Small fabrication shops weld brackets and frames in batches of tens and cannot find enough welders. They need a six-axis collaborative robot arm that stands on their own welding table, carries a MIG/MAG machine torch and works beside a person without a fence. The welder leads it along the seam by hand and stores points at the torch. If power fails, the arm must hold its load, and a trapped person must be freeable without power.

We make welding equipment and sell through dealers. Their fitters must be able to exchange one axis, or its electronics, at the customer's with hand tools. Control box, feeder and welding source exist. So does the 400 A torch, which is gripped on a 38 mm seat, 24 mm long, and must be adjustable in angle; its hose pack is 31 mm across.

Works cost should stay near 12,000 euro, for a list price of about 30,000. We have a machine shop, sheet-metal work and assembly, and suppliers for castings, forgings, mouldings, extrusions, rubber, springs, electronics, drive parts, heat treatment and coating.

| Need | Target or limit |
|---|---|
| Volume | 1,500 a year |
| Load at the tool face, torch included | 12.5 kg |
| Reach from the shoulder axis | 1300 mm |
| Speed | 120°/s first two axes, 180°/s the others |
| Turn of base and last wrist | ±360° |
| Sinking at the tool face when power fails at standstill | 50 mm at most |
| Mass with table mounting and torch (two people lift it) | 50 kg at most |
| Welding table | 28 mm holes on a 100 mm grid; footprint within 300 x 300 mm |
| Dealers' stands | four M8 on a 170 mm circle, two 8 mm pins midway between them |
| Tool face | ISO 9409-1-50-4-M6 |
| Supply | 48 V DC, typically 350 W, fused at 20 A |
| Surroundings | IP54, 0 to 50 °C |
| Safety | ISO 10218-1, ISO/TS 15066 |

## Design

**What the arm has to hold up**

The worst case is the arm stretched out level. The load alone asks 12.5 × 9.81 × 1.3 = 159 N m of the shoulder. I count the torch and its holder, 2.2 kg, on top as a reserve: another 28 N m. The links add about 124 N m by my mass estimate, so I size the shoulder for 311 N m and, likewise, the elbow for 153 N m. At wrist 1 the tool face can lie 167 mm off the axis (120 and 116.5 mm at right angles), so the load asks 20 N m there, plus whatever it overhangs.

**Where the drives sit**

Motors at the foot with belts would lighten the wrists. But belts through three folds limit the turning, and a fitter could not exchange one axis alone. I put a complete drive into each joint.

Six equal joints would be cheapest to design. A large joint link weighs about 7 kg and a small one 2 kg, so three large wrists would add 15 × 9.81 × 1.24 = 182 N m at the shoulder, for 493 N m in all. Six different sizes would cost six sets of tools. I take one design in three sizes: 150 mm across for base and shoulder, 118 for the elbow, 90 for the wrists.

The lengths are 612 mm to the elbow, 572 to wrist 1 and 120 on to the last axis: 1304 mm. The forearm runs 137 mm beside the upper arm, which leaves 38 mm between the tubes, so that the elbow folds past straight in both directions.

**Inside a joint**

A planetary gear with 5 arc minutes of play would let the torch wander 1.9 mm at 1300 mm, more than a seam bears. I buy strain wave gears, sizes 32, 25 and 17. Their crossed roller bearing also carries the next link, so I need no other output bearing. With the flexspline held, the ratio is 101. At 120°/s the motor turns at 2020 rpm, and at 180°/s at 3030; the windings are for 2100 and 3100 rpm.

| Axis | Needed, N m | Lasting | Peak |
|---|---|---|---|
| Shoulder | 311 | 280 | 430 |
| Elbow | 153 | 140 | 200 |
| Wrist 1 | 20 plus overhang | 50 | 70 |

At shoulder and elbow the gears set these limits: the large motor gives 4.3 × 101 × 0.8 = 347 N m without end. The base carries no weight about its axis. It gets the same drive as the shoulder, and 430 N m brings about 50 kg m² to full speed in a quarter of a second.

The frameless motor sits on a hollow steel shaft in two thin bearings. An optical disc reads the motor, and a magnetic ring on a tube that turns with the output gives the absolute angle. Board, encoders and brake lie under the cap. At 50 °C outside there is no cool air in a sealed housing, so the power transistors' heat goes through a pad into a boss of the casting.

**Holding without power**

A friction brake strong enough to hold directly would need a large magnet. Instead, a small spring pushes an 8 mm pin between the four arms of a star wheel, and a solenoid keeps it down while the arm works. The wheel is clamped between bronze washers and slips at 5.6 N m on the large motor, which is 565 N m at the joint. That is above the load, yet below the gear's momentary limit.

The price is free travel: up to 90° of the motor, 0.89° of the joint. Shoulder, elbow and wrist 1 together let the tool face sink 21 + 11 + 3 = 35 mm before the pins catch; the clutches then slip while they brake the fall.

**Shells and tubes**

A large housing milled from solid starts as a 10.7 kg block (150 × 168 × 158 mm), which the cost aim rules out. Pressure die casting needs steel cores that withdraw, and the branch is wider behind its socket than in it. I choose gravity die casting in A356 round a sand core. The bores for gear, stator and rear bearing get smaller one after another from the output side, so one clamping cuts them all. The caps are moulded in PC-ABS.

The upper arm is a 110 × 5 mm extruded tube. A mean moment of 230 N m turns its ends by 230,000 × 403 / (69,000 × 2.28 million) = 0.6 mrad, about 0.6 mm at the tool. The forearm's 88.9 × 3 mm tube would bend three times as much in that place. Both are 6063-T6, bonded onto turned end flanges, with two 8 mm pins at each end in case the bond ages.

Modules join by a spigot and twelve M5, ten M4 or eight M3 radial countersunk screws. A flange with outside bolts would be wider and would catch sleeves. An EPDM band covers the screws and, where a joint turns, presses a PTFE ring against the next housing. O-rings, foam gaskets and shaft seals close the joints' other seams.

**Torch end and foot**

For hand guiding I buy a six-axis force sensor, 500 N and 30 N m, and let it alone carry the tool flange. A thin silicone lip closes the seam beside it. A hollow cast neck leads to a fork with a pivoting clamp, which sets the torch's angle. Three keys sit on the neck.

The table's grid offers 100, 200 or 300 mm. Holes on a 300 mm square would break the footprint, and 100 mm lies under the 190 mm base, so the steel plate is 250 mm square with holes on 200. A 67 mm riser puts the shoulder 260 mm above the table. Four M8 × 100 bolts clamp base and riser to the plate, and without the plate the base fits the dealers' stands.

**Wires**

Slip rings would allow endless turning, but nobody asks for it, and six sets cost money. Two supply poles, each of three fine wires, and a bus pair run from board to board through the hollow shafts and simply twist. They are held on both sides of each joint, by grommets, at the foot by the cable gland and at the tool by a tie. The hose pack is too thick for the 17 mm cable tube and runs outside.

**Assembly and service**

Each module is built on the bench: stator, rotor with shield, gear and output flange from one side, then brake, encoder and board from the cap's side. Plate, riser and base go together first, then the modules and tubes outward, plugging wires on the way. Bands and caps follow, and the torch comes last. A fitter reaches a board by taking off the cap and cover plate, and frees a module by rolling back its bands, undoing the radial screws and unplugging its wires.

**Against the brief**

The model below doesn't yet have the changes that I call for under sinking, table, IP54 and safety standards. Those for sinking, table and safety hold up its release; the one for IP54 must be in before that test.

- Load: met for working moves. At full stretch the shoulder needs 283 N m with the torch inside the 12.5 kg, just over its lasting 280, so it must not be parked there, and the control must limit that time. The elbow's 138 of 140 rests on estimated masses; the links must be weighed before release. The gears are rated at only 178, 87 and 31 N m at 2000 rpm; their life in hard duty is to be worked out from a welding cycle, then tested. The force sensor's 30 N m lets the load's centre lie about 0.2 m beyond the tool face; stretched out like that, the shoulder needs about 311 N m and the elbow 165, over their lasting and under their peak torques.
- Reach: met, 1304 mm.
- Speed: met without load by gear ratio and winding; the margin is only 2 to 4%, so under full load it is to be tested.
- Turn: the joints allow ±360°, but the large joints' wires are good for only 365°, and the outside hose will limit the last wrist. To be tested with the hose hung. Question to the buyer: is the turn that the hose leaves enough there, as a wrist hollow enough for 31 mm would mean a larger joint?
- Sinking: 35 mm by geometry, but missed once the clutches slip: without friction 21 × 565 / (565 − 311) + 11 × 270 / (270 − 153) + 3 × 100 / (100 − 20) = 76 mm, over the 50. The star wheels of shoulder and elbow need eight arms, which makes it 40 mm; to be tested with them.
- Mass: met by estimate, 43.4 kg.
- Table and footprint: met, 250 mm square without the cable. The two M12 studs stand on one edge. Stretched out over that edge, the arm pulls (311 − 69) / 0.025 / 2 = 4.8 kN on each; so all four must come with the arm and always be fitted. The far pair then holds it with (311 − 69) / 0.225 / 2 = 0.5 kN each.
- Stands and tool face: met, four M8 clearance holes and two 8 mm pin seats on 170 mm; four M6 on 50 mm with a 31.5 mm recess and a 6 mm pin.
- Supply: 48 V met; 350 W is to be tested over a welding cycle. Shoulder and elbow lifting together at full speed draw about 29 A, (650 + 480) / 0.8 / 48, which the slow 20 A fuse must bear for a second.
- IP54 and 0 to 50 °C: to be tested; the seam under the base has no gasket. Base and riser each need a thin one underneath, and whether the foot stays stiff enough on them is to be tested.
- Safety standards: not yet met; to be tested with the changes named here. Two separate channels can stop each joint. At 120°/s the stretched arm's tool moves at 2.7 m/s; the speed allowed beside a person must be worked out from the contact limits of ISO/TS 15066. For hand guiding, ISO 10218-1 asks for an emergency stop and an enabling switch near the tool; the neck needs both. Freeing a joint without power means taking off its cap and pressing the plunger, which is slow, and a loaded arm must be held meanwhile. Each cap needs a sealed push button over the plunger, sunk so that a bump can't drop the arm; the stretched arm weighs 311 / 1.3 = 239 N at the tool, too much for one hand while the other presses at the shoulder, 1.3 m away, so a label beside the button must call for two helpers.
- Exchange of an axis or board with hand tools: met, though for any joint's board, and for the base axis, the contacts of the wires through the cable tube must first be pushed out of their plug, which passes neither the encoder ring nor the tube.
- Torch: met, a 38 mm clamp, 24 mm high, on a pivot.
- Volume: castings, extrusions and mouldings suit it, but capacity isn't shown; the hours for 6 × 1,500 = 9,000 joints a year must be worked out.
- Cost: not costed; parts and hours must be added up against the 12,000 euro before release. Three joint sizes of one design, cast shells and wires without slip rings serve it.

design.py (build123d, millimetres) builds the pieces and their assembly, and ends with product, the parts list, where each made piece names the folder of its shop programs. Its other words: bodies: what moves as one, the first standing still; joins: how the copies of a body hold; joints: a tree, each at 0 in the pose drawn; stops: copies that meet at the end of a range; couples: gears, screws, belts and cables; followers: pushed along until they touch; springs: their two ends; cables: drawn only; order: each copy with the way it comes from, and how far; show: about six seconds of the product at work; stands: false if it is held, hung or bolted down; mounted: what a wall, door or bench holds; hosted: borne by the machine named in part_of; yearly: how many are made in a year; spec: the ratings, loads, sizes and flows of such a product; drives: what moves each axis; tools: tool points with their payload; harnesses: wires and cables with their ends, holds and runs, cut to length; tolerances: datums, sizes and fits that matter, by piece. Part 1 of 4:

FILE: design.py
"""Six-axis collaborative welding arm of 1300 mm reach, on its table plate, with holder and MIG/MAG torch."""

from dataclasses import dataclass, replace
from functools import cache
from math import cos, pi, radians, sin, tan

from build123d import *


# ---------------------------------------------------------------- axes
SHOULDER_HEIGHT = 181
SHOULDER_OFFSET = 176
UPPER_ARM = 612
ELBOW_OFFSET = 137
FOREARM = 572
WRIST_1_OFFSET = 135
WRIST_2_OFFSET = 120
FLANGE_OFFSET = 116.5
BASE_TURN = 3
UPPER_ARM_LEAN = -55.5  # from upright
FOREARM_LEAN = 44
WRIST_LEAN = 78
RATIO = 101  # flexspline held, circular spline driven

# ---------------------------------------------------------------- standard parts
PITCH = {3: 0.5, 4: 0.7, 5: 0.8, 6: 1, 8: 1.25, 10: 1.5}
CLEAR = {3: 3.4, 4: 4.5, 5: 5.5, 6: 6.6, 8: 8.5}
HEAD = {3: 5.5, 4: 7, 5: 8.5, 6: 10, 8: 13}  # ISO 4762
KEY = {3: 2.5, 4: 3, 5: 4, 6: 5, 8: 6}
SUNK_HEAD = 2.24  # ISO 10642, in thread diameters
SUNK_KEY = {3: 2, 4: 2.5, 5: 3}
SUNK_BY = 0.25  # a countersunk head lies under its round seat
BEARING_W, TUBE_BEARING_W = 7, 4  # 68 and 67 series
SEAL_W, MOTOR_SEAL_W = 4, 5
SNAP_PLAY, SNAP_GAP = 0.05, 3  # a snap ring in its groove, each side, and between its ends
BUSH_FLANGE = 1
GROMMETS = {"Large": (8, 4, 13, 7), "Small": (6, 2.6, 10, 5.5)}  # square hole in the cover plate, bore, outside, collar
GROMMET_LIP, GROMMET_H, GROMMET_SLIT = 1.5, 5.5, 0.2
TIE_W, TIE_T, TIE_HEAD, TIE_Z, TIE_TURN = 2.5, 1, (5, 3.6, 4.7), 3.9, 215  # the cable tie round a grommet's collar
WAVE_H = 1.5  # wave spring as fitted
STANDOFF_AF, STANDOFF_STUD = 5.5, 6
KEY_W, KEY_L, KEY_DEPTH, KEYWAY = 2, 8, 1.2, 1  # DIN 6885 A: depth in the shaft and in the hub
CORD, CORD_CHAMFER = 1, 1.35  # an O-ring in the mouth of each socket, squeezed by 18%
SEAL_WASHER = (3.2, 6, 0.5)  # under the cap screws

# ---------------------------------------------------------------- all joints
LEAD_IN = 0.5
PLAY = 0.04  # pilots and bonded seats, off the shaft
CLOSE = 0.01  # pilots that centre the gear and the encoder ring
SEAT_PLAY = 0.02  # the bonded seats of wave generator and tube bearing
K5 = 0.007  # the middle of k5, on the bearings' journals
SPIGOT_PLAY = 0.1  # spigots that radial screws hold
BOND = 0.08  # glue line of a stator
RIM_SLOPE = 21  # the cap's seat rises toward the branch
RIM_OVER = 1.5  # its highest point over the branch
BRANCH_STEP = 0.3  # the branch is this much slimmer than the barrel, a side
BAND_T = 1.5
BAND_WALL = 2  # drawn 0.5 into its seat; the tube is extruded 4% smaller and stretched on
BAND_OVER = 0.8  # a band is wider than its seat, so that it presses the slide ring on the next housing
RUN_GAP = 1.2  # between two housings
SLIDE_T = 1
COLLAR_H = 3
COLLAR_IN = 2.5  # the output flange's collar, inside the housing's skin
PILOT_H = 2
SEAT_LEADS, SEAT_LEAD_ANGLE = (0, 0.5, 0.5, 0, 0.8, 0), 30  # lead-ins of the housing's bores
SHIELD_LIP, SHIELD_H = 1.5, 16.5
STATOR_PIN, STATOR_PIN_L, STATOR_PIN_IN, STATOR_PIN_DROP = 2, 6, 1, 5  # it turns the stator's leads to their window
LEAD_ANGLE = -12  # that window, from the branch toward the motor's plug
CLOCK_PIN, CLOCK_PIN_L, CLOCK_PLAY = 3, 8, 0.06  # one dowel lets each socket and each face of the force sensor fit one way only
CLOCK_SUNK, CLOCK_RISE, NOTCH_DEPTH = 0.3, 2.5, 4  # a socket's dowel under the band's seat and over the bore's floor; its notch in the spigot
BULKHEAD = 10.5
DECK = 8  # the ring that the gear is screwed to
SLEEVE_WALL = 4.5
RIB_T = 4
POST_D = 9
POST_DROP = 3  # board posts under the bulkhead's top
POST_DEPTH = 9
BOARD_STANDOFF = 15
BOARD_T = 1.6
BOARD_HOLE = 3.2
SINK_H, GAP_PAD_T = 10, 2.5  # a boss takes the bridges' heat to the housing through a pad that is squeezed by a fifth
WASHER_T, STAR_T, STAR_ARMS = 0.8, 1.5, 4
HUB_PILOT, HUB_PITCH, HUB_SEAT, HUB_TRAVEL, SHAFT_PROUD, DISC_T = 3, 0.5, 1, 0.6, 1, 0.6
SPANNER_SLOT = (3, 1.2)  # width and depth, in the top of the hub's pilot
LINE_PITCH = 25.4 / 180  # the optical sensor reads 180 lines an inch
SHIM_T = 0.5  # picked from 0.2 to 0.8 for the optical sensor's gap once the brake is set
RING_HUB, RING_T, RING_LIP, RING_SCREW = 5, 1.5, 1, 3  # the output encoder's ring, its hub and its M3 set screw
TUBE_FLAT, TUBE_FLAT_L = 0.5, 7  # keys that ring to the cable tube
SOLENOID_D, SOLENOID_L, PLUNGER_D, PLUNGER_TAIL = 13, 16, 5, 3  # a finger on the tail frees the brake
SOLENOID_OHMS = 18  # its coil, which takes 8 W from 12 V to pull in
PIN_D, PIN_STEM, PIN_DEPTH, PIN_PROUD, PIN_STROKE, PIN_ANGLE = 8, 2.5, 8, 0.8, 2.5, 180
PIN_ROOM = 0.6  # under the brake pin when it is down, so that the solenoid's plunger always seats
KEEPER_D, KEEPER_L, KEEPER_HEAD, KEEPER_THREAD = 4, 4, 7, 7  # M3 shoulder screw whose head keeps the brake pin in
KEEPER_OFF, KEEPER_ANGLE, SPOT_FACE = 6.5, 120, 8
SPRING_D, SPRING_WIRE, SPRING_L, SPRING_FREE = 4.5, 0.35, 6, 10
OPTICAL_SENSOR, MAGNETIC_SENSOR, SENSOR_ANGLE = (5, 6, 1.6), (5, 5, 1), 270
PEG_D, PEG_AT = 1.8, (4.8, 5.3)  # Molex Mega-Fit 76829, from the socket's middle
BUS_PEG_D, BUS_PEG_AT = 1.3, (-1.16, 0)  # Molex Nano-Fit 105310, likewise
COVER_T, COVER_WEB, PLUG_ROOM = 1.5, 2.5, 7.5  # web round a grommet; room inside the plugs
CAP_DOME, CAP_POCKET = 1.5, 7
CAP_BEAD, CAP_BEAD_H, CAP_SEAM = 1, 4, 0.4  # the bead round the cap's foot covers the gasket
CAP_WALL, CAP_BOSS, CAP_FLOOR = 2.2, 10.4, 2
GASKET_T, GASKET_GAP, GASKET_W = 2, 1.35, 3  # foam, squeezed by a third
STOCK = 1.2  # machining stock on castings


@dataclass(frozen=True)
class Size:
    """One size of joint. z runs along its axis from the output to the cap; the branch leaves along +x at z = 0."""

    name: str
    d: float  # housing
    out: float  # to the face of the next link
    port: float  # to the face of the branch
    top: float  # to the cap's crown
    band: float  # width of the rubber band
    blend: float  # between barrel and branch
    cap_lean: float  # the cap's tall side leans in
    cap_edge: float  # radius of the cap's edge
    post_r: float  # circle of the cap screws
    post_angles: tuple
    wall: float
    spigot: float
    ring: tuple  # radial screws: count, thread, length
    gear: int  # frame size of the strain wave gear
    gear_d: float
    gear_l: float
    race_l: float  # outer race with the flexspline's brim
    spline_d: float
    wave_w: float
    fixed: tuple  # screws of the outer race: count, thread, length, circle
    driven: tuple  # screws of the output flange, likewise
    shield_t: float
    stator: tuple  # outside, stack, inside, height of an end winding
    poles: tuple  # slots, magnets
    leads: tuple  # circle of the three motor leads, width of their window, its reach inside them
    rotor_bore: float
    journal: float
    nose: float  # shaft in the wave generator
    tail: float  # shaft in the brake, and its thread
    flats: float  # across the tail's flats, which key the friction washers
    bore: float
    seals: tuple  # outside of the motor seal and of the nose seal
    snap: tuple  # snap rings of the fixed bearing: thickness, width, depth of the groove
    tube: tuple  # cable tube: outside, bore, spigot
    tube_bearing: tuple  # bore, outside
    bush: tuple  # in the tube's mouth: bore, outside, length, flange, lead-in
    washer_d: float
    disc_spring: tuple  # thickness, free and fitted height
    star_arm: tuple  # the star wheel's arms: width at the tip, taper of each flank, radius at the root
    pin_r: float  # to the brake pin
    sink: tuple  # boss under the bridges: length, width
    grommets: tuple  # sizes for the wires through the cable tube and for those through the branch
    entry_angle: float  # where the second of them sits
    plugs: tuple  # middles of the board's sockets for those two sets of wires and for the motor
    fine_plugs: tuple  # those of them that take the finer wires beyond the elbow
    window: tuple  # the cover plate's opening for them: its two ends along y and its outer edge
    standoffs: tuple  # board to cover plate, cover plate to cap
    ribs: tuple

    r = property(lambda j: j.d / 2)
    seat_r = property(lambda j: j.r - BAND_T)
    collar_r = property(lambda j: j.r - COLLAR_IN)
    pitch_r = property(lambda j: round(j.gear * 1.27, 1))
    pilot_r = property(lambda j: round(j.pitch_r + 1.2))
    bearing_r = property(lambda j: j.journal / 2 + 6)
    bearing = property(lambda j: (j.journal, 2 * j.bearing_r))
    faced_r = property(lambda j: j.pin_r + 0.5)
    cover_r = property(lambda j: j.r - j.wall - 1.5)
    sleeve_r = property(lambda j: j.stator[0] / 2 + SLEEVE_WALL)
    lead_r = property(lambda j: (j.stator[0] + j.stator[2]) / 4 - 0.3)
    disc_r = property(lambda j: j.tail / 2 + 7)
    track_r = property(lambda j: j.disc_r - 2)
    lines = property(lambda j: 4 * round(2 * pi * j.track_r / LINE_PITCH / 4))
    flat_r = property(lambda j: j.tube_bearing[0] / 2 - TUBE_FLAT)
    notch_r = property(lambda j: j.seat_r - CLOCK_SUNK - CLOCK_PIN_L)
    magnet_r = property(lambda j: j.tube[0] / 2 + 7)
    board_r = property(lambda j: j.post_r + 4.5)
    board_flat = property(lambda j: j.board_r - 9)
    ring_z = property(lambda j: j.band / 2 - 0.3)
    end_z = property(lambda j: RUN_GAP - j.out)
    rim_z = property(lambda j: j.r + RIM_OVER - j.r * tan(radians(RIM_SLOPE)))
    face_z = property(lambda j: LEAD_IN - j.out - j.band)
    dish_z = property(lambda j: j.face_z + j.driven[1] + 0.5)
    gear_z = property(lambda j: COLLAR_H - j.out)
    brim_z = property(lambda j: j.gear_z + j.gear_l)
    wave_z = property(lambda j: j.gear_z + PILOT_H + 1)
    deck_z = property(lambda j: j.brim_z + j.shield_t)
    front_z = property(lambda j: j.deck_z - SHIELD_LIP - BEARING_W)
    snap_z = property(lambda j: j.front_z - j.snap[0])
    stack_z = property(lambda j: j.deck_z + 1 + j.stator[3])
    stack_top = property(lambda j: j.stack_z + j.stator[1])
    rear_z = property(lambda j: j.stack_top + j.stator[3] + 1.5)
    can_z = property(lambda j: j.rear_z + BULKHEAD)
    post_z = property(lambda j: j.can_z - POST_DROP)
    brake_z = property(lambda j: j.can_z + 0.7)
    spring_z = property(lambda j: j.brake_z + 2 * WASHER_T + STAR_T)
    hub_z = property(lambda j: j.spring_z + j.disc_spring[2])
    shim_z = property(lambda j: j.board_z - OPTICAL_SENSOR[2] - 1.5 - DISC_T - SHIM_T)
    hub_l = property(lambda j: j.shim_z + HUB_PILOT - j.hub_z)
    shaft_top = property(lambda j: j.shim_z + SHAFT_PROUD)
    board_z = property(lambda j: j.post_z + BOARD_STANDOFF)
    board_top = property(lambda j: j.board_z + BOARD_T)
    tube_top = property(lambda j: j.board_top + 3 + RING_HUB)
    cover_z = property(lambda j: j.board_top + j.standoffs[0])
    boss_z = property(lambda j: j.cover_z + COVER_T + j.standoffs[1])


LARGE = Size("Large", d=150, out=83, port=SHOULDER_OFFSET - 83, top=89, band=13, blend=4, cap_lean=6, cap_edge=7, post_r=64, post_angles=(30, 90, 150, 210, 270, 330),
             wall=4.5, spigot=136, ring=(12, 5, 16), gear=32, gear_d=142, gear_l=44, race_l=28, spline_d=110, wave_w=16, fixed=(12, 5, 40, 132), driven=(12, 5, 20, 98), shield_t=4,
             stator=(115, 25, 87, 6.5), poles=(24, 28), leads=(3.5, 12, 5), rotor_bore=72, journal=40, nose=35, tail=36, flats=34, bore=25, seals=(55, 45), snap=(1.5, 2.3, 0.5),
             tube=(22, 17, 20), tube_bearing=(20, 27), bush=(16, 18, 12, 24, 0.8), washer_d=48, disc_spring=(1.2, 2, 1.55), star_arm=(3, 12, 6), pin_r=41, sink=(48, 12),
             grommets=("Large", "Large"), entry_angle=0, plugs=((31, 0), (44, 10), (50.5, -18.6)), fine_plugs=(), window=(-27, 28, 55), standoffs=(20, 25),
             ribs=(30, 60, 90, 120, 150, 180, 210, 240, 270, 300, 330))
MEDIUM = Size("Medium", d=118, out=65, port=74, top=71, band=12, blend=2.5, cap_lean=5, cap_edge=6, post_r=49, post_angles=(45, 135, 225, 315),
              wall=4, spigot=106, ring=(10, 4, 12), gear=25, gear_d=110, gear_l=35, race_l=20, spline_d=85, wave_w=13, fixed=(12, 4, 30, 102), driven=(12, 4, 16, 76), shield_t=3,
              stator=(85, 18, 63, 5), poles=(18, 20), leads=(2.5, 10, 4), rotor_bore=51, journal=30, nose=28, tail=27, flats=25.5, bore=20, seals=(45, 37), snap=(1.5, 2.3, 0.5),
              tube=(18, 13, 16), tube_bearing=(17, 23), bush=(12, 14, 9, 20, 0.8), washer_d=38, disc_spring=(1, 1.6, 1.25), star_arm=(3, 12, 6), pin_r=33.5, sink=(40, 8),
              grommets=("Small", "Large"), entry_angle=0, plugs=((17.5, 21), (30, 10), (35.5, -18.6)), fine_plugs=("tube",), window=(-27, 30.5, 36), standoffs=(15, 15),
              ribs=(45, 75, 105, 135, 165, 195, 225, 255, 285, 315))
SMALL = Size("Small", d=90, out=56, port=WRIST_2_OFFSET - 56, top=57, band=9, blend=7, cap_lean=4, cap_edge=5, post_r=35, post_angles=(60, 180, 300),
             wall=3.5, spigot=80, ring=(8, 3, 8), gear=17, gear_d=80, gear_l=28, race_l=16, spline_d=60, wave_w=10, fixed=(12, 3, 25, 74), driven=(12, 3, 14, 54), shield_t=3,
             stator=(60, 13, 43, 4.5), poles=(18, 20), leads=(1.7, 8, 3), rotor_bore=33, journal=20, nose=18, tail=18, flats=16.8, bore=14, seals=(35, 26), snap=(1.2, 1.75, 0.4),
             tube=(12, 7, 10), tube_bearing=(10, 15), bush=(6, 8, 6, 12, 0.5), washer_d=27, disc_spring=(0.7, 1.2, 0.9), star_arm=(6, 0, 2), pin_r=23.5, sink=(24, 7),
             grommets=("Small", "Small"), entry_angle=17, plugs=((21.5, 11.5), (21.5, -1.5), (21.5, -15)), fine_plugs=("tube", "branch"), window=(-25.5, 21, 27.5), standoffs=(12, 8),
             ribs=(60, 120, 180, 240, 300))
SMALL_LONG = replace(SMALL, port=WRIST_1_OFFSET - SMALL.out)
BEND_PORT = ELBOW_OFFSET - MEDIUM.out

# ---------------------------------------------------------------- tubes
UPPER_D, UPPER_WALL = 110, 5
FORE_D, FORE_WALL = 88.9, 3  # stock size
SHOULDER_FLARE, UPPER_TAPER, FORE_FLARE, FORE_TAPER = 30, 12, 22, 10  # lengths of the end flanges
FLANGE_RIM = 3
UPPER_SPIGOT, FORE_SPIGOT, TUBE_BOND = 40, 30, 0.1  # spigots in the tubes, and their line of epoxy
TUBE_SKIM = 0.4  # machined off the extruded bore at both ends, a side, which is more than it scatters
TUBE_PIN, TUBE_PIN_L, TUBE_PIN_SUNK = 8, 10, 0.2  # two through each bond, which alone bear the joint's peak torque
TUBE_PIN_HOLE = TUBE_PIN - 0.02  # reamed under size, as the press fit alone keeps these pins in
UPPER_PINS, FORE_PINS = (-45, 45), (135, 225)
UPPER_TUBE = UPPER_ARM - LARGE.port - MEDIUM.port - SHOULDER_FLARE - UPPER_TAPER
FORE_TUBE = FOREARM - BEND_PORT - SMALL.port - FORE_FLARE - FORE_TAPER

# ---------------------------------------------------------------- foot
PLATE, PLATE_T, PLATE_R = 250, 12, 20
TABLE_GRID, TABLE_HOLE = 200, 28
STUD_D, STUD_L, STUD_WASHER = 12, 75, (35, 5)  # the studs go on through the table to a second nut
RISER, RISER_H, RISER_CORNER = 196, 67, 48
RISER_BORE, RISER_BOSS, RISER_DRAFT = 176, 18, 1.5
BASE_D, BASE_SKIRT = 190, 20
BASE_H = SHOULDER_HEIGHT - LARGE.out
BASE_WALL = 9
BASE_PCD, BASE_PIN = 170, 8
BASE_POCKET, BASE_SEAT = 19, 22
GLAND_M, GLAND_Z = 16, 22
EARTH_R, EARTH_BOSS, LUG_T, LOCK_WASHER = 56, 12, 0.8, (4.3, 8, 0.9)
COUPLING_D, COUPLING_L, COUPLING_NUT, COUPLING_FLUTES, BOOT_L = 27, 66, 14, 18, 14

# ---------------------------------------------------------------- tool
TOOL_L = FLANGE_OFFSET - SMALL.out
ISO_PCD, ISO_BOSS, ISO_BOSS_H, ISO_RECESS, ISO_RECESS_H, ISO_PIN = 50, 63, 6.5, 31.5, 6, 6  # ISO 9409-1-50-4-M6
TOOL_SEAM_Z, TOOL_SEAM = 47, 1.7  # the flange is carried by the force sensor alone
TOOL_SEAL, TOOL_LIP = (78, 83, 1), (88, 0.4, 0.4)  # lip seal in that seam: bore, outside and height of its ring; the lip's diameter, thickness and preload
FORCE_D, FORCE_Z, FORCE_T, FORCE_HUB, FORCE_HUB_H = 80, 37, 8, 46, 2.5  # six-axis force and torque sensor
FORCE_RIM_PCD, FORCE_HUB_PCD, FORCE_SCREWS, FORCE_GRIP, FORCE_HUB_THREAD = 72, 38, 8, 4, 9
FORCE_LEDGE, FORCE_LEDGE_T, FORCE_LEAD = 66, 7, (19, 19)  # the ring that it is screwed to; where its lead leaves
FORCE_PIN_IN = 3  # its two dowels stand this far into it
TOOL_BOARD_D, TOOL_POST_R, TOOL_POST_ANGLES, TOOL_STANDOFF = 70, 28, (90, 180, 270), 8
TOOL_PLUGS = {"arm": (3, -13), "socket": (18, 0), "sensor": (6, 15)}
TOOL_LEAD_HOLE, TOOL_TIE_R, TOOL_TIE_ANGLE, TOOL_TIE_SPAN = 9, 25, 225, 7
SOCKET_Z = 17
FOOT_D, FOOT_T, FOOT_SPIGOT = 76, 6, 66
NECK_L, NECK_SHIFT, NECK_COLLAR = 94, 50, 10
NECK_ROWS = [(10, 0, 76), (25, 12, 70), (43, 27, 62), (66, 42, 64), (78, 48.5, 76), (84, 50, 86)]  # along, aside, across
KEYPAD, KEYPAD_AT, KEYPAD_SLOPE = (64, 17, 4), (55.5, 42), 33
KEYPAD_KEY, KEYPAD_KEYS, KEYPAD_LEAD = (12, 9), (-20, -5, 10), 24  # a key; where the keys and the lead are
NECK_WALL = 6.2
HEAD_D, HEAD_L, HEAD_SPIGOT = 86, 28, 76
HEAD_FLOOR, STUB_D, STUB_L, STUB_SCREW, STUB_FLAT, LOCK_SCREW = 8, 18, 16, 8, 7, 10
FORK_W, FORK_GAP, FORK_BACK, FORK_R = 34, 16, 22, 14
PIVOT_X, PIVOT_Z = 38, 20
TORCH_TILT = 12
CLAMP_REACH, CLAMP_D, CLAMP_H, CLAMP_BORE, CLAMP_SLIT = 71, 60, 24, 38, 1
CLAMP_LINE, CLAMP_LINE_DEPTH, CLAMP_LINE_ARC, CLAMP_LINE_CUTTER = 0.8, 0.5, 130, 20  # the groove round the ring
CLAMP_LINE_PATH = (CLAMP_D + CLAMP_LINE_CUTTER) / 2 - CLAMP_LINE_DEPTH
CLAMP_SCREWS = (49, 12)  # apart across and along the torch
LINK_H = 17
LINK_PLAY = 0.14  # the pivot screw draws the fork shut
HANDLE_D, HANDLE_L, CUFF_D, CUFF_L = 63, 78, 48, 22
TORCH_NUT_L, UNION_L, UNION_D, UNION_BEAD = 34, 23, 26, 6
GRIP_D, GRIP_L, GRIP_FLUTES = 50, 16, 12  # the fluted ring of the torch's nut
SWAN_D, SWAN_STRAIGHT, SWAN_R, SWAN_ANGLE, SWAN_END = 16, 38, 90, 21, 18
SEAT_L, NOZZLE_D, NOZZLE_L = 18, 26, 60
TIP_SEAT, TIP_RECESS = 34, 1  # the contact tip ends just inside the nozzle
HOSE_D = 31
GUARD_D, GUARD_WIRE, GUARD_R, GUARD_ANGLE, GUARD_TURNS = 42, 3.4, 68, 82, 13

UP = (Align.CENTER, Align.CENTER, Align.MIN)
DOWN = (Align.CENTER, Align.CENTER, Align.MAX)


# ================================================================ shared features
def polar(r, angle, z=0):
    return (r * cos(radians(angle)), r * sin(radians(angle)), z)


def spaced(count, start=0.5):
    """Angles of evenly spaced holes; the first lies start steps from +x."""
    return [(k + start) * 360 / count for k in range(count)]


def turned(*corners):
    """A solid of revolution about z through corners (r, z); a third number chamfers the corner, or rounds it if negative."""
    with BuildPart() as body:
        with BuildSketch(Plane.XZ) as half:
            with BuildLine():
                Polyline(*[c[:2] for c in corners], close=True)
            make_face()
            for r, z, size in (c for c in corners if len(c) == 3):
                corner = half.vertices().sort_by_distance((r, z, 0))[0]
                if size > 0:
                    chamfer(corner, size)
                else:
                    fillet(corner, -size)
        revolve(axis=Axis.Z)
    return body.part


def ring(bore, outside, height, z=0):
    with BuildPart() as body:
        with BuildSketch(Plane.XY.offset(z)):
            Circle(outside / 2)
            Circle(bore / 2, mode=Mode.SUBTRACT)
        extrude(amount=height)
    return body.part


def radial(r, z, count):
    """Places round the z axis whose own z points outward."""
    return [Rot(0, 0, a) * Pos(r, 0, z) * Rot(0, 90, 0) for a in spaced(count)]


def ring_places(j):
    """Heads of the radial screws of a socket whose face is z = 0 and whose bore runs down."""
    return radial(j.seat_r - SUNK_BY, -j.ring_z, j.ring[0])


def sunk_hole(d, depth):
    """Clearance for a countersunk screw whose head's face is z = 0."""
    head, shank = SUNK_HEAD * d / 2, CLEAR[d] / 2
    return turned((0, SUNK_BY + 0.1), (head + SUNK_BY + 0.1, SUNK_BY + 0.1), (shank, shank - head), (shank, -depth), (0, -depth))


def clock_place(j):
    """The mouth of the dowel's hole in a socket, on its -x side between two screws."""
    return Pos(-j.seat_r, 0, CLOCK_RISE - j.band) * Rot(0, -90, 0)


def clock_notch(j):
    """The notch for that dowel in the end of a spigot whose shoulder is z = 0."""
    with BuildPart() as notch:
        with BuildSketch(Plane.XY.offset(LEAD_IN - j.band)):
            SlotCenterPoint((-j.spigot / 2, 0), (-j.notch_r, 0), CLOCK_PIN + CLOCK_PLAY)
        extrude(amount=NOTCH_DEPTH)
    return notch.part


@cache
def socket_cut(j):
    """What is machined off a socket: its face, the bore for the spigot, the band's seat and the radial holes."""
    bore, far = j.spigot / 2, j.r + 3
    with BuildPart() as cut:
        add(turned((0, 8), (far, 8), (far, -j.band), (j.seat_r, -j.band), (j.seat_r, 0), (bore, 0, CORD_CHAMFER), (bore, -j.band), (0, -j.band)))
        with Locations(*ring_places(j)):
            add(sunk_hole(j.ring[1], j.seat_r - bore + 1))
        with Locations(clock_place(j)):
            Cylinder(CLOCK_PIN / 2, CLOCK_PIN_L, align=DOWN)
    return cut.part


def port_place(j):
    """The socket at the end of a housing's branch."""
    return Pos(j.port, 0, 0) * Rot(0, 90, 0)


def rim_plane(j, lift=0):
    return Plane((0, 0, j.rim_z), x_dir=(cos(radians(RIM_SLOPE)), 0, sin(radians(RIM_SLOPE))), z_dir=(-sin(radians(RIM_SLOPE)), 0, cos(radians(RIM_SLOPE)))).offset(lift)


def post_places(j, z=0):
    return [Pos(polar(j.post_r, a, z)) for a in j.post_angles]


def plug_places(j):
    return dict(zip(("tube", "branch", "motor"), j.plugs))


def entry_place(j, z=0):
    """The grommet that holds the wires from the branch."""
    return Pos(polar(j.cover_r - COVER_WEB - GROMMETS[j.grommets[1]][0] / 2, j.entry_angle, z))


def gear_angles(j):
    """The gear's screws stand between the ribs."""
    return [a + j.ribs[0] for a in spaced(j.fixed[0])]


# ================================================================ outer shapes
def housing_skin(j, stock=0):
    """The T of barrel and branch, cut off aslant for the cap."""
    with BuildPart() as skin:
        Cylinder(j.r, 2 * j.d, rotation=(0, 0, 180))
        with BuildSketch(Plane.YZ):
            Circle(j.r - BRANCH_STEP)
        extrude(amount=j.port + stock)
        fillet([e for e in skin.edges() if e.geom_type not in (GeomType.LINE, GeomType.CIRCLE)], j.blend)
        split(bisect_by=Plane.XY.offset(j.end_z - stock), keep=Keep.TOP)
        split(bisect_by=rim_plane(j, stock), keep=Keep.BOTTOM)
    return skin.part


def rim_outline(j, r, lift):
    """The barrel of radius r where the cap's seat, raised by lift, cuts it."""
    seat = rim_plane(j)
    plane = Plane(seat.origin + (0, 0, lift / cos(radians(RIM_SLOPE))), seat.x_dir, seat.z_dir)
    with BuildSketch(plane) as outline:
        Ellipse(r / cos(radians(RIM_SLOPE)), r)
    return outline.sketch


def cap_skin(j, wall=0):
    """The cap's outside; with a wall, the room in it."""
    r, shift = j.r - 0.5 - j.cap_lean / 2 - wall, j.cap_lean / 2 - 0.2
    edge_z, edge = j.top - CAP_DOME - j.cap_edge, j.cap_edge - wall
    with BuildPart() as crown:
        with BuildSketch(Plane.XZ):
            with BuildLine():
                corner = JernArc((r, edge_z), (-sin(radians(3)), cos(radians(3))), edge, 83)
                dome = TangentArc((0, j.top - wall), corner @ 1, tangent=(1, 0))
                Polyline(dome @ 0, (0, edge_z), (r, edge_z))
            make_face()
        revolve(axis=Axis.Z)
    with BuildPart() as skin:
        with BuildSketch(Plane.XY.offset(edge_z), mode=Mode.PRIVATE) as upper:
            with Locations((shift, 0)):
                Circle(r)
        loft([rim_outline(j, j.r - wall, GASKET_GAP - (0.5 if wall else 0)), upper.sketch], ruled=True)
        with Locations((shift, 0, 0)):
            add(crown.part)
    return skin.part


def bend_skin(r, past=0):
    """The elbow's quarter bend; its ends look along -z and +x."""
    radius = BEND_PORT - MEDIUM.band - 0.5
    with BuildPart() as skin:
        with BuildSketch(Plane.XY.offset(-radius)) as section:
            Circle(r)
        revolve(axis=Axis((radius, 0, -radius), (0, 1, 0)), revolution_arc=90)
        extrude(section.sketch, amount=radius - BEND_PORT - past)
        with BuildSketch(Plane((radius, 0, 0), x_dir=(0, 0, -1), z_dir=(1, 0, 0))):
            Circle(r)
        extrude(amount=BEND_PORT - radius + past)
    return skin.part


def neck_skin(wall=0, past=0):
    """The torch holder's waisted neck, which steps aside by NECK_SHIFT."""
    with BuildPart() as skin:
        for along, aside, d in NECK_ROWS:
            with BuildSketch(Plane.XY.offset(along)):
                with Locations((aside, 0)):
                    Circle(d / 2 - wall)
        loft()
        with Locations((0, 0, NECK_COLLAR)):
            Cylinder(FOOT_D / 2 - wall, NECK_COLLAR + past, align=DOWN)
        with Locations((NECK_SHIFT, 0, NECK_L - NECK_COLLAR)):
            Cylinder(HEAD_D / 2 - wall, NECK_COLLAR + past, align=UP)
    return skin.part


# ================================================================ a joint's made pieces
def gear_steps(j):
    """The housing's bores from the output side, each as radius and the z of its floor: collar, gear, stator, end winding, rear bearing, shaft."""
    return [(j.collar_r + 0.5, j.gear_z + 0.6), (j.gear_d / 2, j.deck_z), (j.stator[0] / 2 + BOND / 2, j.stack_top), (j.stator[0] / 2 - 1, j.rear_z),
            (j.bearing_r, j.rear_z + BEARING_W + WAVE_H), (j.bearing_r - 3, j.can_z + 3 * STOCK)]


def gear_room(j, stock=0, past=3):
    """Those bores as one solid; with stock, as cored."""
    corners, z = [(0, j.end_z - past)], j.end_z - past
    for (r, floor), lead in zip(gear_steps(j), SEAT_LEADS):
        rounded = (-1.5,) if stock and j.stack_top != floor < j.can_z else ()
        mouth = [(r + lead, z), (r, z + lead / tan(radians(SEAT_LEAD_ANGLE)))] if lead and not stock else [(r - stock, z)]
        corners += [*mouth, (r - stock, floor - stock, *rounded)]
        z = floor - stock
    return turned(*corners, (0, z))


def sink_place(j, z):
    return Pos(0, -j.faced_r - 0.5 - j.sink[1] / 2, z)


def board_room(j, past=3):
    """The cast hollow under the cap and in the branch, round the motor's sleeve with its ribs, posts, heat boss and the window for the leads."""
    inner, branch, neck, floor = j.r - j.wall, j.r - j.wall - 2 * BRANCH_STEP, j.spigot / 2 - STOCK, j.deck_z + DECK
    with BuildPart() as room:
        with Locations((0, 0, floor)):
            Cylinder(inner, 2 * j.d, rotation=(0, 0, 180), align=UP)
        split(bisect_by=rim_plane(j, past), keep=Keep.BOTTOM)
        add(port_place(j) * turned((0, past), (neck, past), (neck, -j.band - 0.5), (branch, -j.band - 2.5), (branch, 2 - j.port), (0, 2 - j.port)))
        with Locations(Rot(0, 0, LEAD_ANGLE)):
            add(turned((0, -j.d), (j.r - 0.5, -j.d), (j.r - 0.5, floor + 0.01, -2), (j.sleeve_r, floor + 0.01, -3), (j.sleeve_r, j.can_z + STOCK), (0, j.can_z + STOCK)), mode=Mode.SUBTRACT)
        with BuildSketch(Plane.XY.offset(floor - 2)):
            with Locations(*[Rot(0, 0, a) for a in j.ribs]):
                Rectangle(inner + 0.8, RIB_T, align=(Align.MIN, Align.CENTER))
        extrude(amount=j.post_z - floor, mode=Mode.SUBTRACT)
        with BuildSketch(Plane.XY.offset(floor - 2)):
            with Locations(*[Rot(0, 0, a) * Pos(j.post_r + 3, 0) for a in j.post_angles]):
                SlotCenterToCenter(6 if j.post_r - j.sleeve_r > POST_D else 18, POST_D)
            Circle(inner + 0.9, mode=Mode.INTERSECT)
        extrude(amount=j.post_z + STOCK - floor + 2, mode=Mode.SUBTRACT)
        with BuildSketch(Plane(sink_place(j, j.can_z))):
            RectangleRounded(*j.sink, 3)
        extrude(amount=SINK_H + STOCK, mode=Mode.SUBTRACT)
        with BuildSketch(Plane.XY.offset(j.rear_z - 2 * STOCK)):
            with Locations(Rot(0, 0, LEAD_ANGLE) * Pos(j.lead_r - j.leads[2], 0)):
                RectangleRounded(j.sleeve_r + 3 - j.lead_r + j.leads[2], j.leads[1], 3, align=(Align.MIN, Align.CENTER))
        extrude(amount=BULKHEAD + 4 * STOCK)
    return room.part


def lead_place(j):
    """The motor's leads leave the end winding along the axis, and go through their window ahead of the stator."""
    return Rot(0, 0, LEAD_ANGLE) * Pos(j.lead_r, 0, j.stack_top + j.stator[3])


def pin_place(j, z):
    return Pos(polar(j.pin_r, PIN_ANGLE, z))


def keeper_place(j):
    return pin_place(j, j.can_z) * Pos(polar(KEEPER_OFF, KEEPER_ANGLE))


def stator_pin_place(j):
    """The inner end of the pin that clocks the stator."""
    return Pos(j.stator[0] / 2 - STATOR_PIN_IN, 0, j.stack_top - STATOR_PIN_DROP) * Rot(0, 90, 0)


def gear_screw_places(j, z=0):
    return [Pos(polar(j.fixed[3] / 2, a, z)) for a in gear_angles(j)]


def flange_screw_places(j, z=0):
    return [Pos(polar(j.driven[3] / 2, a, z)) for a in spaced(j.driven[0], 0)]


def housing(j):
    with BuildPart() as case:
        add(housing_skin(j))
        add(board_room(j), mode=Mode.SUBTRACT)
        add(gear_room(j), mode=Mode.SUBTRACT)
        add(port_place(j) * socket_cut(j), mode=Mode.SUBTRACT)
        with Locations((0, 0, j.can_z)):
            Cylinder(j.faced_r, 2 * STOCK, align=UP, mode=Mode.SUBTRACT)
        with Locations(sink_place(j, j.can_z + SINK_H)):
            Box(j.sink[0] + 1, j.sink[1] + 1, 2 * STOCK, align=UP, mode=Mode.SUBTRACT)
        with Locations(keeper_place(j)):
            Cylinder(SPOT_FACE / 2, 2 * STOCK, align=UP, mode=Mode.SUBTRACT)
            Cylinder(3 / 2, KEEPER_THREAD + 1.6, align=DOWN, mode=Mode.SUBTRACT)
        with Locations(stator_pin_place(j)):
            Cylinder(STATOR_PIN / 2, STATOR_PIN_L, align=UP, mode=Mode.SUBTRACT)
        with Locations(*post_places(j, j.post_z)):
            Cylinder(SPOT_FACE / 2, POST_DROP + STOCK, align=UP, mode=Mode.SUBTRACT)
            Cylinder(3 / 2, POST_DEPTH, align=DOWN, mode=Mode.SUBTRACT)
        with Locations(*gear_screw_places(j, j.deck_z)):
            Cylinder(j.fixed[1] / 2, DECK + 3, align=UP, mode=Mode.SUBTRACT)
        with Locations(pin_place(j, j.can_z + 2 * STOCK)):
            Cylinder(PIN_D / 2, PIN_DEPTH + 2 * STOCK, align=DOWN, mode=Mode.SUBTRACT)
    return case.part


def cap_outside(j):
    """The cap, solid, with its bead, screw pockets and holes."""
    with BuildPart() as solid:
        add(cap_skin(j))
        loft([rim_outline(j, j.r + CAP_BEAD, CAP_SEAM), rim_outline(j, j.r + CAP_BEAD - 0.15, CAP_BEAD_H), rim_outline(j, j.r - 2, CAP_BEAD_H + 2)], ruled=True)
        with Locations(*post_places(j, j.boss_z)):
            add(turned((0, 0), (CLEAR[3] / 2, 0), (CLEAR[3] / 2 + 0.05, CAP_FLOOR), (CAP_POCKET / 2 - 0.2, CAP_FLOOR), (CAP_POCKET / 2 + 0.2, 12), (0, 12)), mode=Mode.SUBTRACT)
    return solid.part


def cap_room(j):
    """The hollow of the cap; each screw's boss runs out to the wall."""
    with BuildPart() as boss:
        with BuildSketch():
            with Locations((5, 0)):
                SlotCenterToCenter(10, CAP_BOSS)
        extrude(amount=12, taper=-1.5)
    with BuildPart() as room:
        add(cap_skin(j, CAP_WALL))
        loft([rim_outline(j, j.r - 0.1, 0), rim_outline(j, j.r - 0.2, GASKET_GAP)], ruled=True)
        with Locations(*[Rot(0, 0, a) * Pos(j.post_r, 0, j.boss_z) for a in j.post_angles]):
            add(boss.part, mode=Mode.SUBTRACT)
    return room.part


def cap(j):
    with BuildPart() as lid:
        add(cap_outside(j))
        add(cap_room(j), mode=Mode.SUBTRACT)
    return lid.part


def gasket(j):
    stretch, r = 1 / cos(radians(RIM_SLOPE)), j.r - 0.3
    with BuildPart() as seal:
        with BuildSketch():
            Ellipse(r * stretch, r)
            Ellipse((r - GASKET_W) * stretch, r - GASKET_W, mode=Mode.SUBTRACT)
        extrude(amount=GASKET_T)
    return seal.part


def band(j):
    return ring(j.d - 2 * BAND_WALL, j.d, j.band + BAND_OVER, -j.band)


def slide_ring(j):
    return ring(2 * j.collar_r + 0.4, j.d - 2 * BRANCH_STEP, SLIDE_T)


def ring_depth(j):
    """How deep a spigot is tapped for the radial screws."""
    return round(j.ring[2] - (j.seat_r - SUNK_BY - j.spigot / 2) + 1.6 * PITCH[j.ring[1]], 1)


def flange_threads(j):
    return radial(j.spigot / 2, -j.out - j.ring_z, j.ring[0])


def output_flange(j):
    spigot, tube, seal, d = (j.spigot - SPIGOT_PLAY) / 2, j.tube[2] / 2, j.seals[1] / 2, j.driven[1]
    pilot, top, dish = j.pilot_r - PLAY / 2, j.gear_z + PILOT_H, j.driven[3] / 2 - HEAD[d] / 2 - 3
    with BuildPart() as flange:
        add(turned((dish, j.face_z, LEAD_IN), (spigot, j.face_z, LEAD_IN), (spigot, -j.out), (j.collar_r, -j.out), (j.collar_r, j.gear_z, 0.3), (pilot, j.gear_z), (pilot, top, LEAD_IN),
                   (seal, top, LEAD_IN), (seal, top - SEAL_W), (seal - 2, top - SEAL_W), (seal - 2, -j.out), (tube, -j.out, 0.3), (tube, j.dish_z), (dish, j.dish_z, -2)))
        with Locations(*flange_screw_places(j, j.dish_z)):
            Cylinder(CLEAR[d] / 2, j.band, align=UP, mode=Mode.SUBTRACT)
            Cylinder(HEAD[d] / 2 + 0.5, j.band, align=DOWN, mode=Mode.SUBTRACT)
        with Locations(*flange_threads(j)):
            Cylinder(j.ring[1] / 2, ring_depth(j), align=DOWN, mode=Mode.SUBTRACT)
        add(Pos(0, 0, -j.out) * clock_notch(j), mode=Mode.SUBTRACT)
    return flange.part


def snap_groove(j, d, z):
    """The groove of a snap ring that lies on z, in a shaft or a bore of that diameter."""
    t, _, depth = j.snap
    return ring(d - 2 * depth, d + 2 * depth, t + 2 * SNAP_PLAY, z - SNAP_PLAY)


def shield_blank(j):
    rim, hub, seal, lip, seat = (j.gear_d - CLOSE) / 2, j.bearing_r + 3.5, j.seals[0] / 2, j.bearing_r - 2, MOTOR_SEAL_W - SHIELD_H
    return turned((lip, 0), (rim, 0, LEAD_IN), (rim, -j.shield_t), (hub, -j.shield_t, -1), (hub, -SHIELD_H, LEAD_IN), (seal, -SHIELD_H, LEAD_IN), (seal, seat),
                  (j.bearing_r, seat, LEAD_IN), (j.bearing_r, -SHIELD_LIP), (lip, -SHIELD_LIP))


def bearing_shield(j):
    """Holds the fixed bearing between a lip and a snap ring, and the seal that keeps the gear's grease from the motor; z = 0 lies on the housing's deck."""
    with BuildPart() as shield:
        add(shield_blank(j))
        add(snap_groove(j, 2 * j.bearing_r, j.snap_z - j.deck_z), mode=Mode.SUBTRACT)
        with Locations(*gear_screw_places(j)):
            Hole(CLEAR[j.fixed[1]] / 2)
    return shield.part


def key_place(j):
    """The floor of the shaft's keyway."""
    return Pos(j.nose / 2 - KEY_DEPTH, 0, j.wave_z + j.wave_w / 2) * Rot(0, 90, 0)


def lightening(j):
    """Tops of the holes through the large shaft's thick middle."""
    return [Pos(polar(j.rotor_bore / 2 - 7, a, j.stack_top + 4)) for a in spaced(12)] if j is LARGE else []


def shaft_blank(j):
    bore, nose, journal, tail, seat = j.bore / 2, (j.nose - SEAT_PLAY) / 2, (j.journal + K5) / 2, j.tail / 2, (j.rotor_bore - PLAY) / 2
    abut, stop, start, wave_top = j.journal / 2 + 1.7, j.rotor_bore / 2 + 1, j.gear_z + PILOT_H - SEAL_W, j.wave_z + j.wave_w
    shoulder, pocket, floor = j.front_z + BEARING_W, (j.tube_bearing[1] + SEAT_PLAY) / 2, j.shaft_top - TUBE_BEARING_W
    return turned((bore, start), (nose, start, LEAD_IN), (nose, wave_top), (journal, wave_top, 0.3), (journal, shoulder), (abut, shoulder), (abut, j.stack_z - 2.5),
                  (seat, j.stack_z - 2.5, LEAD_IN), (seat, j.stack_top + 2), (stop, j.stack_top + 2), (stop, j.stack_top + 4), (abut, j.stack_top + 4), (abut, j.rear_z), (journal, j.rear_z),
                  (journal, j.brake_z, 0.3), (tail, j.brake_z), (tail, j.shaft_top, 0.3), (pocket, j.shaft_top, 0.3), (pocket, floor), (bore, floor))


def motor_shaft(j):
    with BuildPart() as shaft:
        add(shaft_blank(j))
        add(snap_groove(j, j.journal, j.snap_z), mode=Mode.SUBTRACT)
        with Locations((0, 0, j.brake_z)), PolarLocations(j.flats / 2, 2):
            Box(j.tail, j.tail, j.tail, align=(Align.MIN, Align.CENTER, Align.MIN), mode=Mode.SUBTRACT)
        with BuildSketch(Plane(key_place(j))):
            SlotOverall(KEY_L, KEY_W)
        extrude(amount=KEY_W, mode=Mode.SUBTRACT)
        for place in lightening(j):
            with Locations(place):
                Hole(10 / 2)
    return shaft.part


def cable_tube_blank(j):
    (outside, bore, spigot), journal, seat = (d / 2 for d in j.tube), (j.tube_bearing[0] - CLOSE) / 2, j.bush[1] / 2
    neck, floor = j.shaft_top - TUBE_BEARING_W - 1, j.dish_z + j.bush[2]
    return turned((seat, j.dish_z, 0.3), (spigot - PLAY / 2, j.dish_z, 0.3), (spigot - PLAY / 2, -j.out), (outside, -j.out), (outside, neck), (journal, neck), (journal, j.tube_top, 0.3),
                  (bore, j.tube_top), (bore, floor), (seat, floor))


def cable_tube(j):
    """Bonded to a shoulder in the output flange, its flat opposite the flange's notch; its other end runs in a bearing in the motor's shaft and carries the encoder ring."""
    with BuildPart() as tube:
        add(cable_tube_blank(j))
        with Locations((j.flat_r, 0, j.tube_top)):
            Box(j.tube[0], j.tube[0], TUBE_FLAT_L, align=(Align.MIN, Align.CENTER, Align.MAX), mode=Mode.SUBTRACT)
    return tube.part


def star_wheel(j):
    """Its arms pass the brake pin's stem and strike its body; the long ones taper, so that they spring along their whole length under the blow."""
    (wide, taper, root), tip = j.star_arm, j.pin_r - PIN_STEM / 2 - 0.6
    foot = wide + 2 * tip * tan(radians(taper))
    with BuildPart() as star:
        with BuildSketch() as outline:
            Circle(j.washer_d / 2 + 0.5)
            with PolarLocations(0, STAR_ARMS, start_angle=45):
                Polygon((0, -foot / 2), (tip, -wide / 2), (tip, wide / 2), (0, foot / 2), align=None)
            fillet([v for v in outline.vertices() if Vector(v).length < tip - 2 and abs(v.Y) > 1], root)
            Circle(tip, mode=Mode.INTERSECT)
            Circle(j.tail / 2 + 0.1, mode=Mode.SUBTRACT)
        extrude(amount=STAR_T)
    return star.part


def friction_washer(j):
    """Its flats turn it with the shaft, so that the clutch slips on the star wheel's faces."""
    with BuildPart() as washer:
        with BuildSketch():
            Circle(j.washer_d / 2)
        extrude(amount=WASHER_T)
        with BuildSketch():
            Circle(j.tail / 2 + 0.1)
            Rectangle(j.flats + 0.2, j.washer_d, mode=Mode.INTERSECT)
        extrude(amount=WASHER_T, mode=Mode.SUBTRACT)
    return washer.part


def hub_blank(j, bore):
    pilot, rim, seat, shoulder = j.tail / 2 + 1.5 - PLAY / 2, j.washer_d / 2 + 0.5, (j.tail + PLAY) / 2, j.hub_l - HUB_PILOT
    return turned((seat, 0), (rim, 0), (rim, shoulder), (pilot, shoulder), (pilot, j.hub_l, 0.2), (bore / 2, j.hub_l), (bore / 2, HUB_SEAT), (seat, HUB_SEAT))


def encoder_hub(j):
    """A ring nut: it is screwed onto the brake's disc spring until the clutch slips at its set torque, and locked with thread locker.
    Shim and code disc are bonded face to face on its shoulder. The pilot centres the whole disc on the thickest shim, and the slots for the tube spanner stay free above it."""
    with BuildPart() as hub:
        add(hub_blank(j, j.tail))
        with Locations((0, 0, j.hub_l)), PolarLocations(j.tail / 2, 4):
            Box(6, *SPANNER_SLOT, align=DOWN, mode=Mode.SUBTRACT)
    return hub.part


def drive_board(j):
    with BuildPart() as board:
        with BuildSketch():
            Circle(j.board_r)
            with Locations((j.board_flat, 0)):
                Rectangle(j.d, j.d, align=(Align.MIN, Align.CENTER), mode=Mode.SUBTRACT)  # the wires come up here
            Circle(j.tube_bearing[0] / 2 + 1, mode=Mode.SUBTRACT)
            with Locations(*post_places(j), pin_place(j, 0)):
                Circle(BOARD_HOLE / 2, mode=Mode.SUBTRACT)
            if j.name != "Small":
                with Locations(Pos(plug_places(j)["motor"]) * Pos(PEG_AT)):
                    Circle(PEG_D / 2, mode=Mode.SUBTRACT)
            for name in j.fine_plugs:
                with Locations(Pos(plug_places(j)[name]) * Pos(BUS_PEG_AT)):
                    Circle(BUS_PEG_D / 2, mode=Mode.SUBTRACT)
        extrude(amount=BOARD_T)
    return board.part


def cover_plate(j):
    """Holds both sets of wires in grommets, so that their twist and pull stay off the plugs; the wires slip sideways into the square holes."""
    (middle, *_), (side, *_) = (GROMMETS[size] for size in j.grommets)
    entry, (low, high, outer) = entry_place(j), j.window
    inner, tips = plug_places(j)["tube"][0] - PLUG_ROOM, entry.position.Y - side / 2
    with BuildPart() as plate:
        with BuildSketch():
            with Locations((inner - 2 * COVER_WEB, low)):
                Rectangle(j.d, j.d, align=(Align.MIN, Align.MIN))
            Circle(j.cover_r, mode=Mode.INTERSECT)
            Circle(j.post_r)
            with Locations(*post_places(j)):
                Circle(3.6)
                Circle(CLEAR[3] / 2, mode=Mode.SUBTRACT)
            with Locations(pin_place(j, 0)):
                Circle(SOLENOID_D / 2 + 0.75, mode=Mode.SUBTRACT)
            for place, hole in ((Pos(), middle), (entry * Rot(0, 0, -90), side)):
                with Locations(place):
                    RectangleRounded(hole, hole, 1, mode=Mode.SUBTRACT)
                    Rectangle(inner + 1, 0.7 * hole, align=(Align.MIN, Align.CENTER), mode=Mode.SUBTRACT)
        extrude(amount=COVER_T)
        with BuildSketch() as window:
            Polygon((inner, low), (j.d, low), (j.d, tips), (outer, tips), (outer, high), (inner, high), align=None)
            fillet(window.vertices(), 2)
        extrude(amount=COVER_T, mode=Mode.SUBTRACT)
    return plate.part


PIN_BODY = PIN_DEPTH + PIN_PROUD
PIN_L = PIN_BODY + 5


def make_brake_pin():
    """Drawn pushed down by the solenoid; its spring lies in its foot."""
    r, hollow = PIN_D / 2 - 0.05, 2.5
    return turned((hollow, PIN_ROOM), (r, PIN_ROOM, 0.3), (r, PIN_BODY, 0.2), (PIN_STEM / 2, PIN_BODY), (PIN_STEM / 2, PIN_L, 0.2), (0, PIN_L), (0, SPRING_L), (hollow, SPRING_L))


def make_brake_pin_spring():
    return ring(SPRING_D - 2 * SPRING_WIRE, SPRING_D, SPRING_L)


def make_large_housing():
    return housing(LARGE)


def make_large_cap():
    return cap(LARGE)


def make_large_cap_gasket():
    return gasket(LARGE)


def make_large_band():
    return band(LARGE)


def make_large_slide_ring():
    return slide_ring(LARGE)


def make_large_output_flange():
    return output_flange(LARGE)


def make_large_bearing_shield():
    return bearing_shield(LARGE)


def make_large_motor_shaft():
    return motor_shaft(LARGE)


def make_large_cable_tube():
    return cable_tube(LARGE)


def make_large_brake_star_wheel():
    return star_wheel(LARGE)


def make_large_friction_washer():
    return friction_washer(LARGE)


def make_large_encoder_hub():
    return encoder_hub(LARGE)


def make_large_drive_board():
    return drive_board(LARGE)


def make_large_cover_plate():
    return cover_plate(LARGE)


def make_medium_housing():
    return housing(MEDIUM)


def make_medium_cap():
    return cap(MEDIUM)


def make_medium_cap_gasket():
    return gasket(MEDIUM)


def make_medium_band():
    return band(MEDIUM)


def make_medium_slide_ring():
    return slide_ring(MEDIUM)

def make_medium_output_flange():
    return output_flange(MEDIUM)


def make_medium_bearing_shield():
    return bearing_shield(MEDIUM)


def make_medium_motor_shaft():
    return motor_shaft(MEDIUM)


def make_medium_cable_tube():
    return cable_tube(MEDIUM)


def make_medium_brake_star_wheel():
    return star_wheel(MEDIUM)


def make_medium_friction_washer():
    return friction_washer(MEDIUM)


def make_medium_encoder_hub():
    return encoder_hub(MEDIUM)


def make_medium_drive_board():
    return drive_board(MEDIUM)


def make_medium_cover_plate():
    return cover_plate(MEDIUM)


def make_small_housing():
    return housing(SMALL)


def make_small_cap():
    return cap(SMALL)


def make_small_cap_gasket():
    return gasket(SMALL)


def make_small_band():
    return band(SMALL)


def make_small_slide_ring():
    return slide_ring(SMALL)


def make_small_output_flange():
    return output_flange(SMALL)


def make_small_bearing_shield():
    return bearing_shield(SMALL)


def make_small_motor_shaft():
    return motor_shaft(SMALL)


def make_small_cable_tube():
    return cable_tube(SMALL)


def make_small_brake_star_wheel():
    return star_wheel(SMALL)


def make_small_friction_washer():
    return friction_washer(SMALL)


def make_small_encoder_hub():
    return encoder_hub(SMALL)


def make_small_drive_board():
    return drive_board(SMALL)


def make_small_cover_plate():
    return cover_plate(SMALL)


def make_wrist_2_housing():
    return housing(SMALL_LONG)


# ================================================================ a joint's bought parts
BRIM_T, FLEX_T, RACE_GAP, ROLLER = 2.5, 0.8, 0.3, 2


def driven_depth(j):
    return j.driven[2] - (j.gear_z - j.dish_z) + 1.5


def gear_outer_race(j):
    bore, low, high = j.spline_d / 2 + RACE_GAP, j.brim_z - j.race_l, j.brim_z - BRIM_T
    rim, mid = (j.gear_d - CLOSE) / 2, (low + high) / 2
    with BuildPart() as race:
        add(turned((bore, low), (rim, low, LEAD_IN), (rim, high), (bore, high), (bore, mid + ROLLER), (bore - ROLLER, mid), (bore, mid - ROLLER)))
        with Locations(*gear_screw_places(j, low)):
            Cylinder(CLEAR[j.fixed[1]] / 2, j.race_l, align=UP, mode=Mode.SUBTRACT)
    return race.part


def flexspline(j):
    """Hat-shaped: a thin toothed cup with its brim turned outward."""
    rim, root, top = (j.gear_d - CLOSE) / 2, j.spline_d / 2 + RACE_GAP, j.brim_z
    with BuildPart() as hat:
        add(turned((j.pitch_r - FLEX_T, j.wave_z), (j.pitch_r, j.wave_z), (j.pitch_r, top - 2 * FLEX_T), (root, top - 2 * FLEX_T), (root, top - BRIM_T), (rim, top - BRIM_T), (rim, top, LEAD_IN),
                   (root, top), (root, top - FLEX_T), (j.pitch_r - FLEX_T, top - FLEX_T)))
        with Locations(*gear_screw_places(j, top)):
            Hole(CLEAR[j.fixed[1]] / 2, BRIM_T)
    return hat.part


def circular_spline(j):
    """The rigid toothed ring, with the inner race of the crossed roller bearing."""
    r, teeth, high, mid = j.spline_d / 2, j.pitch_r + 0.2, j.brim_z - BRIM_T - 1, j.brim_z - (j.race_l + BRIM_T) / 2
    with BuildPart() as spline:
        add(turned((j.pilot_r, j.gear_z, LEAD_IN), (r, j.gear_z, LEAD_IN), (r, mid - ROLLER), (r - ROLLER, mid), (r, mid + ROLLER), (r, high), (teeth + 1, high), (teeth + 1, j.wave_z + j.wave_w),
                   (teeth, j.wave_z + j.wave_w), (teeth, j.wave_z - 0.4), (j.pilot_r, j.wave_z - 0.4)))
        with Locations(*flange_screw_places(j, j.gear_z)):
            Cylinder(j.driven[1] / 2, driven_depth(j), align=UP, mode=Mode.SUBTRACT)
    return spline.part


def wave_generator(j):
    # The oval cam with its thin ball bearing is drawn round
    r, low, high = j.pitch_r - FLEX_T - 0.1, j.wave_z, j.wave_z + j.wave_w
    with BuildPart() as cam:
        add(turned((j.nose / 2, low), (r - 5, low), (r - 5, low + 1.5), (r - 1.5, low + 1.5), (r - 1.5, low), (r, low), (r, high), (r - 1.5, high), (r - 1.5, high - 1.5), (r - 5, high - 1.5),
                   (r - 5, high), (j.nose / 2, high, 0.4)))
        with Locations((0, 0, low)):
            Box(j.nose / 2 + KEYWAY, KEY_W + PLAY, j.wave_w, align=(Align.MIN, Align.CENTER, Align.MIN), mode=Mode.SUBTRACT)
    return cam.part


def stator_stack(j):
    outside, length, inside, _ = j.stator
    with BuildPart() as stack:
        add(turned((inside / 2, 0), (outside / 2, 0), (outside / 2, length, 0.3), (inside / 2, length)))
        with Locations((outside / 2, 0)):
            Box(2 * STATOR_PIN_IN + 0.4, STATOR_PIN + 0.1, length, align=UP, mode=Mode.SUBTRACT)  # keyway
        with PolarLocations(inside / 2, j.poles[0]):
            Box(2.4, 1.2, length, align=UP, mode=Mode.SUBTRACT)  # slot mouths
    return stack.part


def stator_windings(j):
    outside, length, inside, tall = j.stator
    with BuildPart() as windings:
        for z, end in ((0, -tall), (length, length + tall)):
            add(turned((inside / 2 + 1.3, z), (outside / 2 - 2, z), (outside / 2 - 2, end, 1), (inside / 2 + 1.3, end, 1)))
    return windings.part


def motor_rotor(j):
    outside, length = j.stator[2] - 1.2, j.stator[1] + 4
    with BuildPart() as rotor:
        add(ring(j.rotor_bore, outside, length))
        with PolarLocations(outside / 2, j.poles[1]):
            Box(4, 0.5, length, align=UP, mode=Mode.SUBTRACT)  # between the magnets
    return rotor.part


def bearing_inner(bore, outside, width):
    r, mid, k = bore / 2, width / 2, (outside - bore) / 12
    return turned((r, 0, 0.3 * k), (r + 1.9 * k, 0), (r + 1.9 * k, mid - 1.2 * k), (r + k, mid, -1.2 * k), (r + 1.9 * k, mid + 1.2 * k), (r + 1.9 * k, width), (r, width, 0.3 * k))


def bearing_outer(bore, outside, width):
    rim, mid, k = outside / 2, width / 2, (outside - bore) / 12
    r, shield = bore / 2 + 2.05 * k, rim - 2 * k
    return turned((r, 0.4 * k), (shield, 0.4 * k), (shield, 0), (rim, 0, 0.3 * k), (rim, width, 0.3 * k), (shield, width), (shield, width - 0.4 * k), (r, width - 0.4 * k),
                  (r, mid + 1.35 * k), (r - k, mid, -1.2 * k), (r, mid - 1.35 * k))


def snap_ring(j, inside):
    """Without lugs, as for needle and thin section bearings: in the shield's bore, or on the shaft."""
    t, width, depth = j.snap
    bore = 2 * (j.bearing_r + depth - width) if inside else j.journal - 2 * depth
    with BuildPart() as clip:
        add(ring(bore, bore + 2 * width, t))
        Box(j.r, SNAP_GAP, t, align=(Align.MIN, Align.CENTER, Align.MIN), mode=Mode.SUBTRACT)
    return clip.part


def tube_bush(j):
    """Lines the cable tube's mouth, where the wires bend away; its flange lies on z = 0."""
    bore, outside, length, flange, lead = j.bush
    end = BUSH_FLANGE - length
    return turned((bore / 2, BUSH_FLANGE, 0.3), (flange / 2, BUSH_FLANGE, -0.2), (flange / 2, 0), (outside / 2, 0), (outside / 2, end + lead),
                  (outside / 2 - lead * tan(radians(30)), end), (bore / 2, end))


def gap_pad(j):
    with BuildPart() as pad:
        Box(*j.sink, GAP_PAD_T, align=UP)
    return pad.part


def lip_seal(shaft, outside, width):
    """Its back lies on z = 0; its lip looks toward the grease and is drawn 0.2 into the shaft."""
    r, rim = shaft / 2 - 0.2, outside / 2
    return turned((r + 1, 0), (rim, 0, 0.4), (rim, width), (rim - 1, width), (rim - 1, 1.2), (r + 1.7, 1.2), (r + 1.2, width - 0.3), (r + 0.6, width - 0.3), (r, width - 1), (r, width - 1.4))


def preload_spring(j):
    """Four waves, drawn a little into the faces that it presses on."""
    t = 0.015 * j.journal
    middle = (WAVE_H - t) / 2
    edges = [Edge.make_spline([polar(r, a, middle + (middle + 0.15) * cos(radians(4 * a))) for a in range(0, 360, 15)], periodic=True) for r in (j.bearing_r - 2.8, j.bearing_r - 0.2)]
    with BuildPart() as spring:
        extrude(Face.make_surface_from_curves(*edges), amount=t, dir=(0, 0, 1))
    return spring.part


def brake_spring(j):
    """A disc spring as fitted: its inner edge presses the washer over the shaft's shoulder, its outer edge the hub."""
    (t, _, high), bore, rim = j.disc_spring, j.tail / 2 + 0.2, j.washer_d / 2 - 0.5
    return turned((bore, 0), (bore + 0.5, 0), (rim, high - t), (rim, high), (rim - 0.5, high), (bore, t))


def make_shaft_key():
    with BuildPart() as key:
        with BuildSketch():
            SlotOverall(KEY_L, KEY_W)
        extrude(amount=KEY_W)
        chamfer(key.edges().filter_by(Plane.XY), 0.2)
    return key.part


def o_ring(bore, cord):
    with BuildPart() as seal:
        Torus((bore + cord) / 2, cord / 2)
    return seal.part


def encoder_disc(j):
    return ring(j.tail + 3, 2 * j.disc_r, DISC_T)


def encoder_shim(j):
    return ring(j.tail + 3.5, j.washer_d + 1, SHIM_T)


def ring_screw_place(j):
    return Pos(j.flat_r + RING_SCREW, 0, -RING_HUB / 2) * Rot(0, 90, 0)
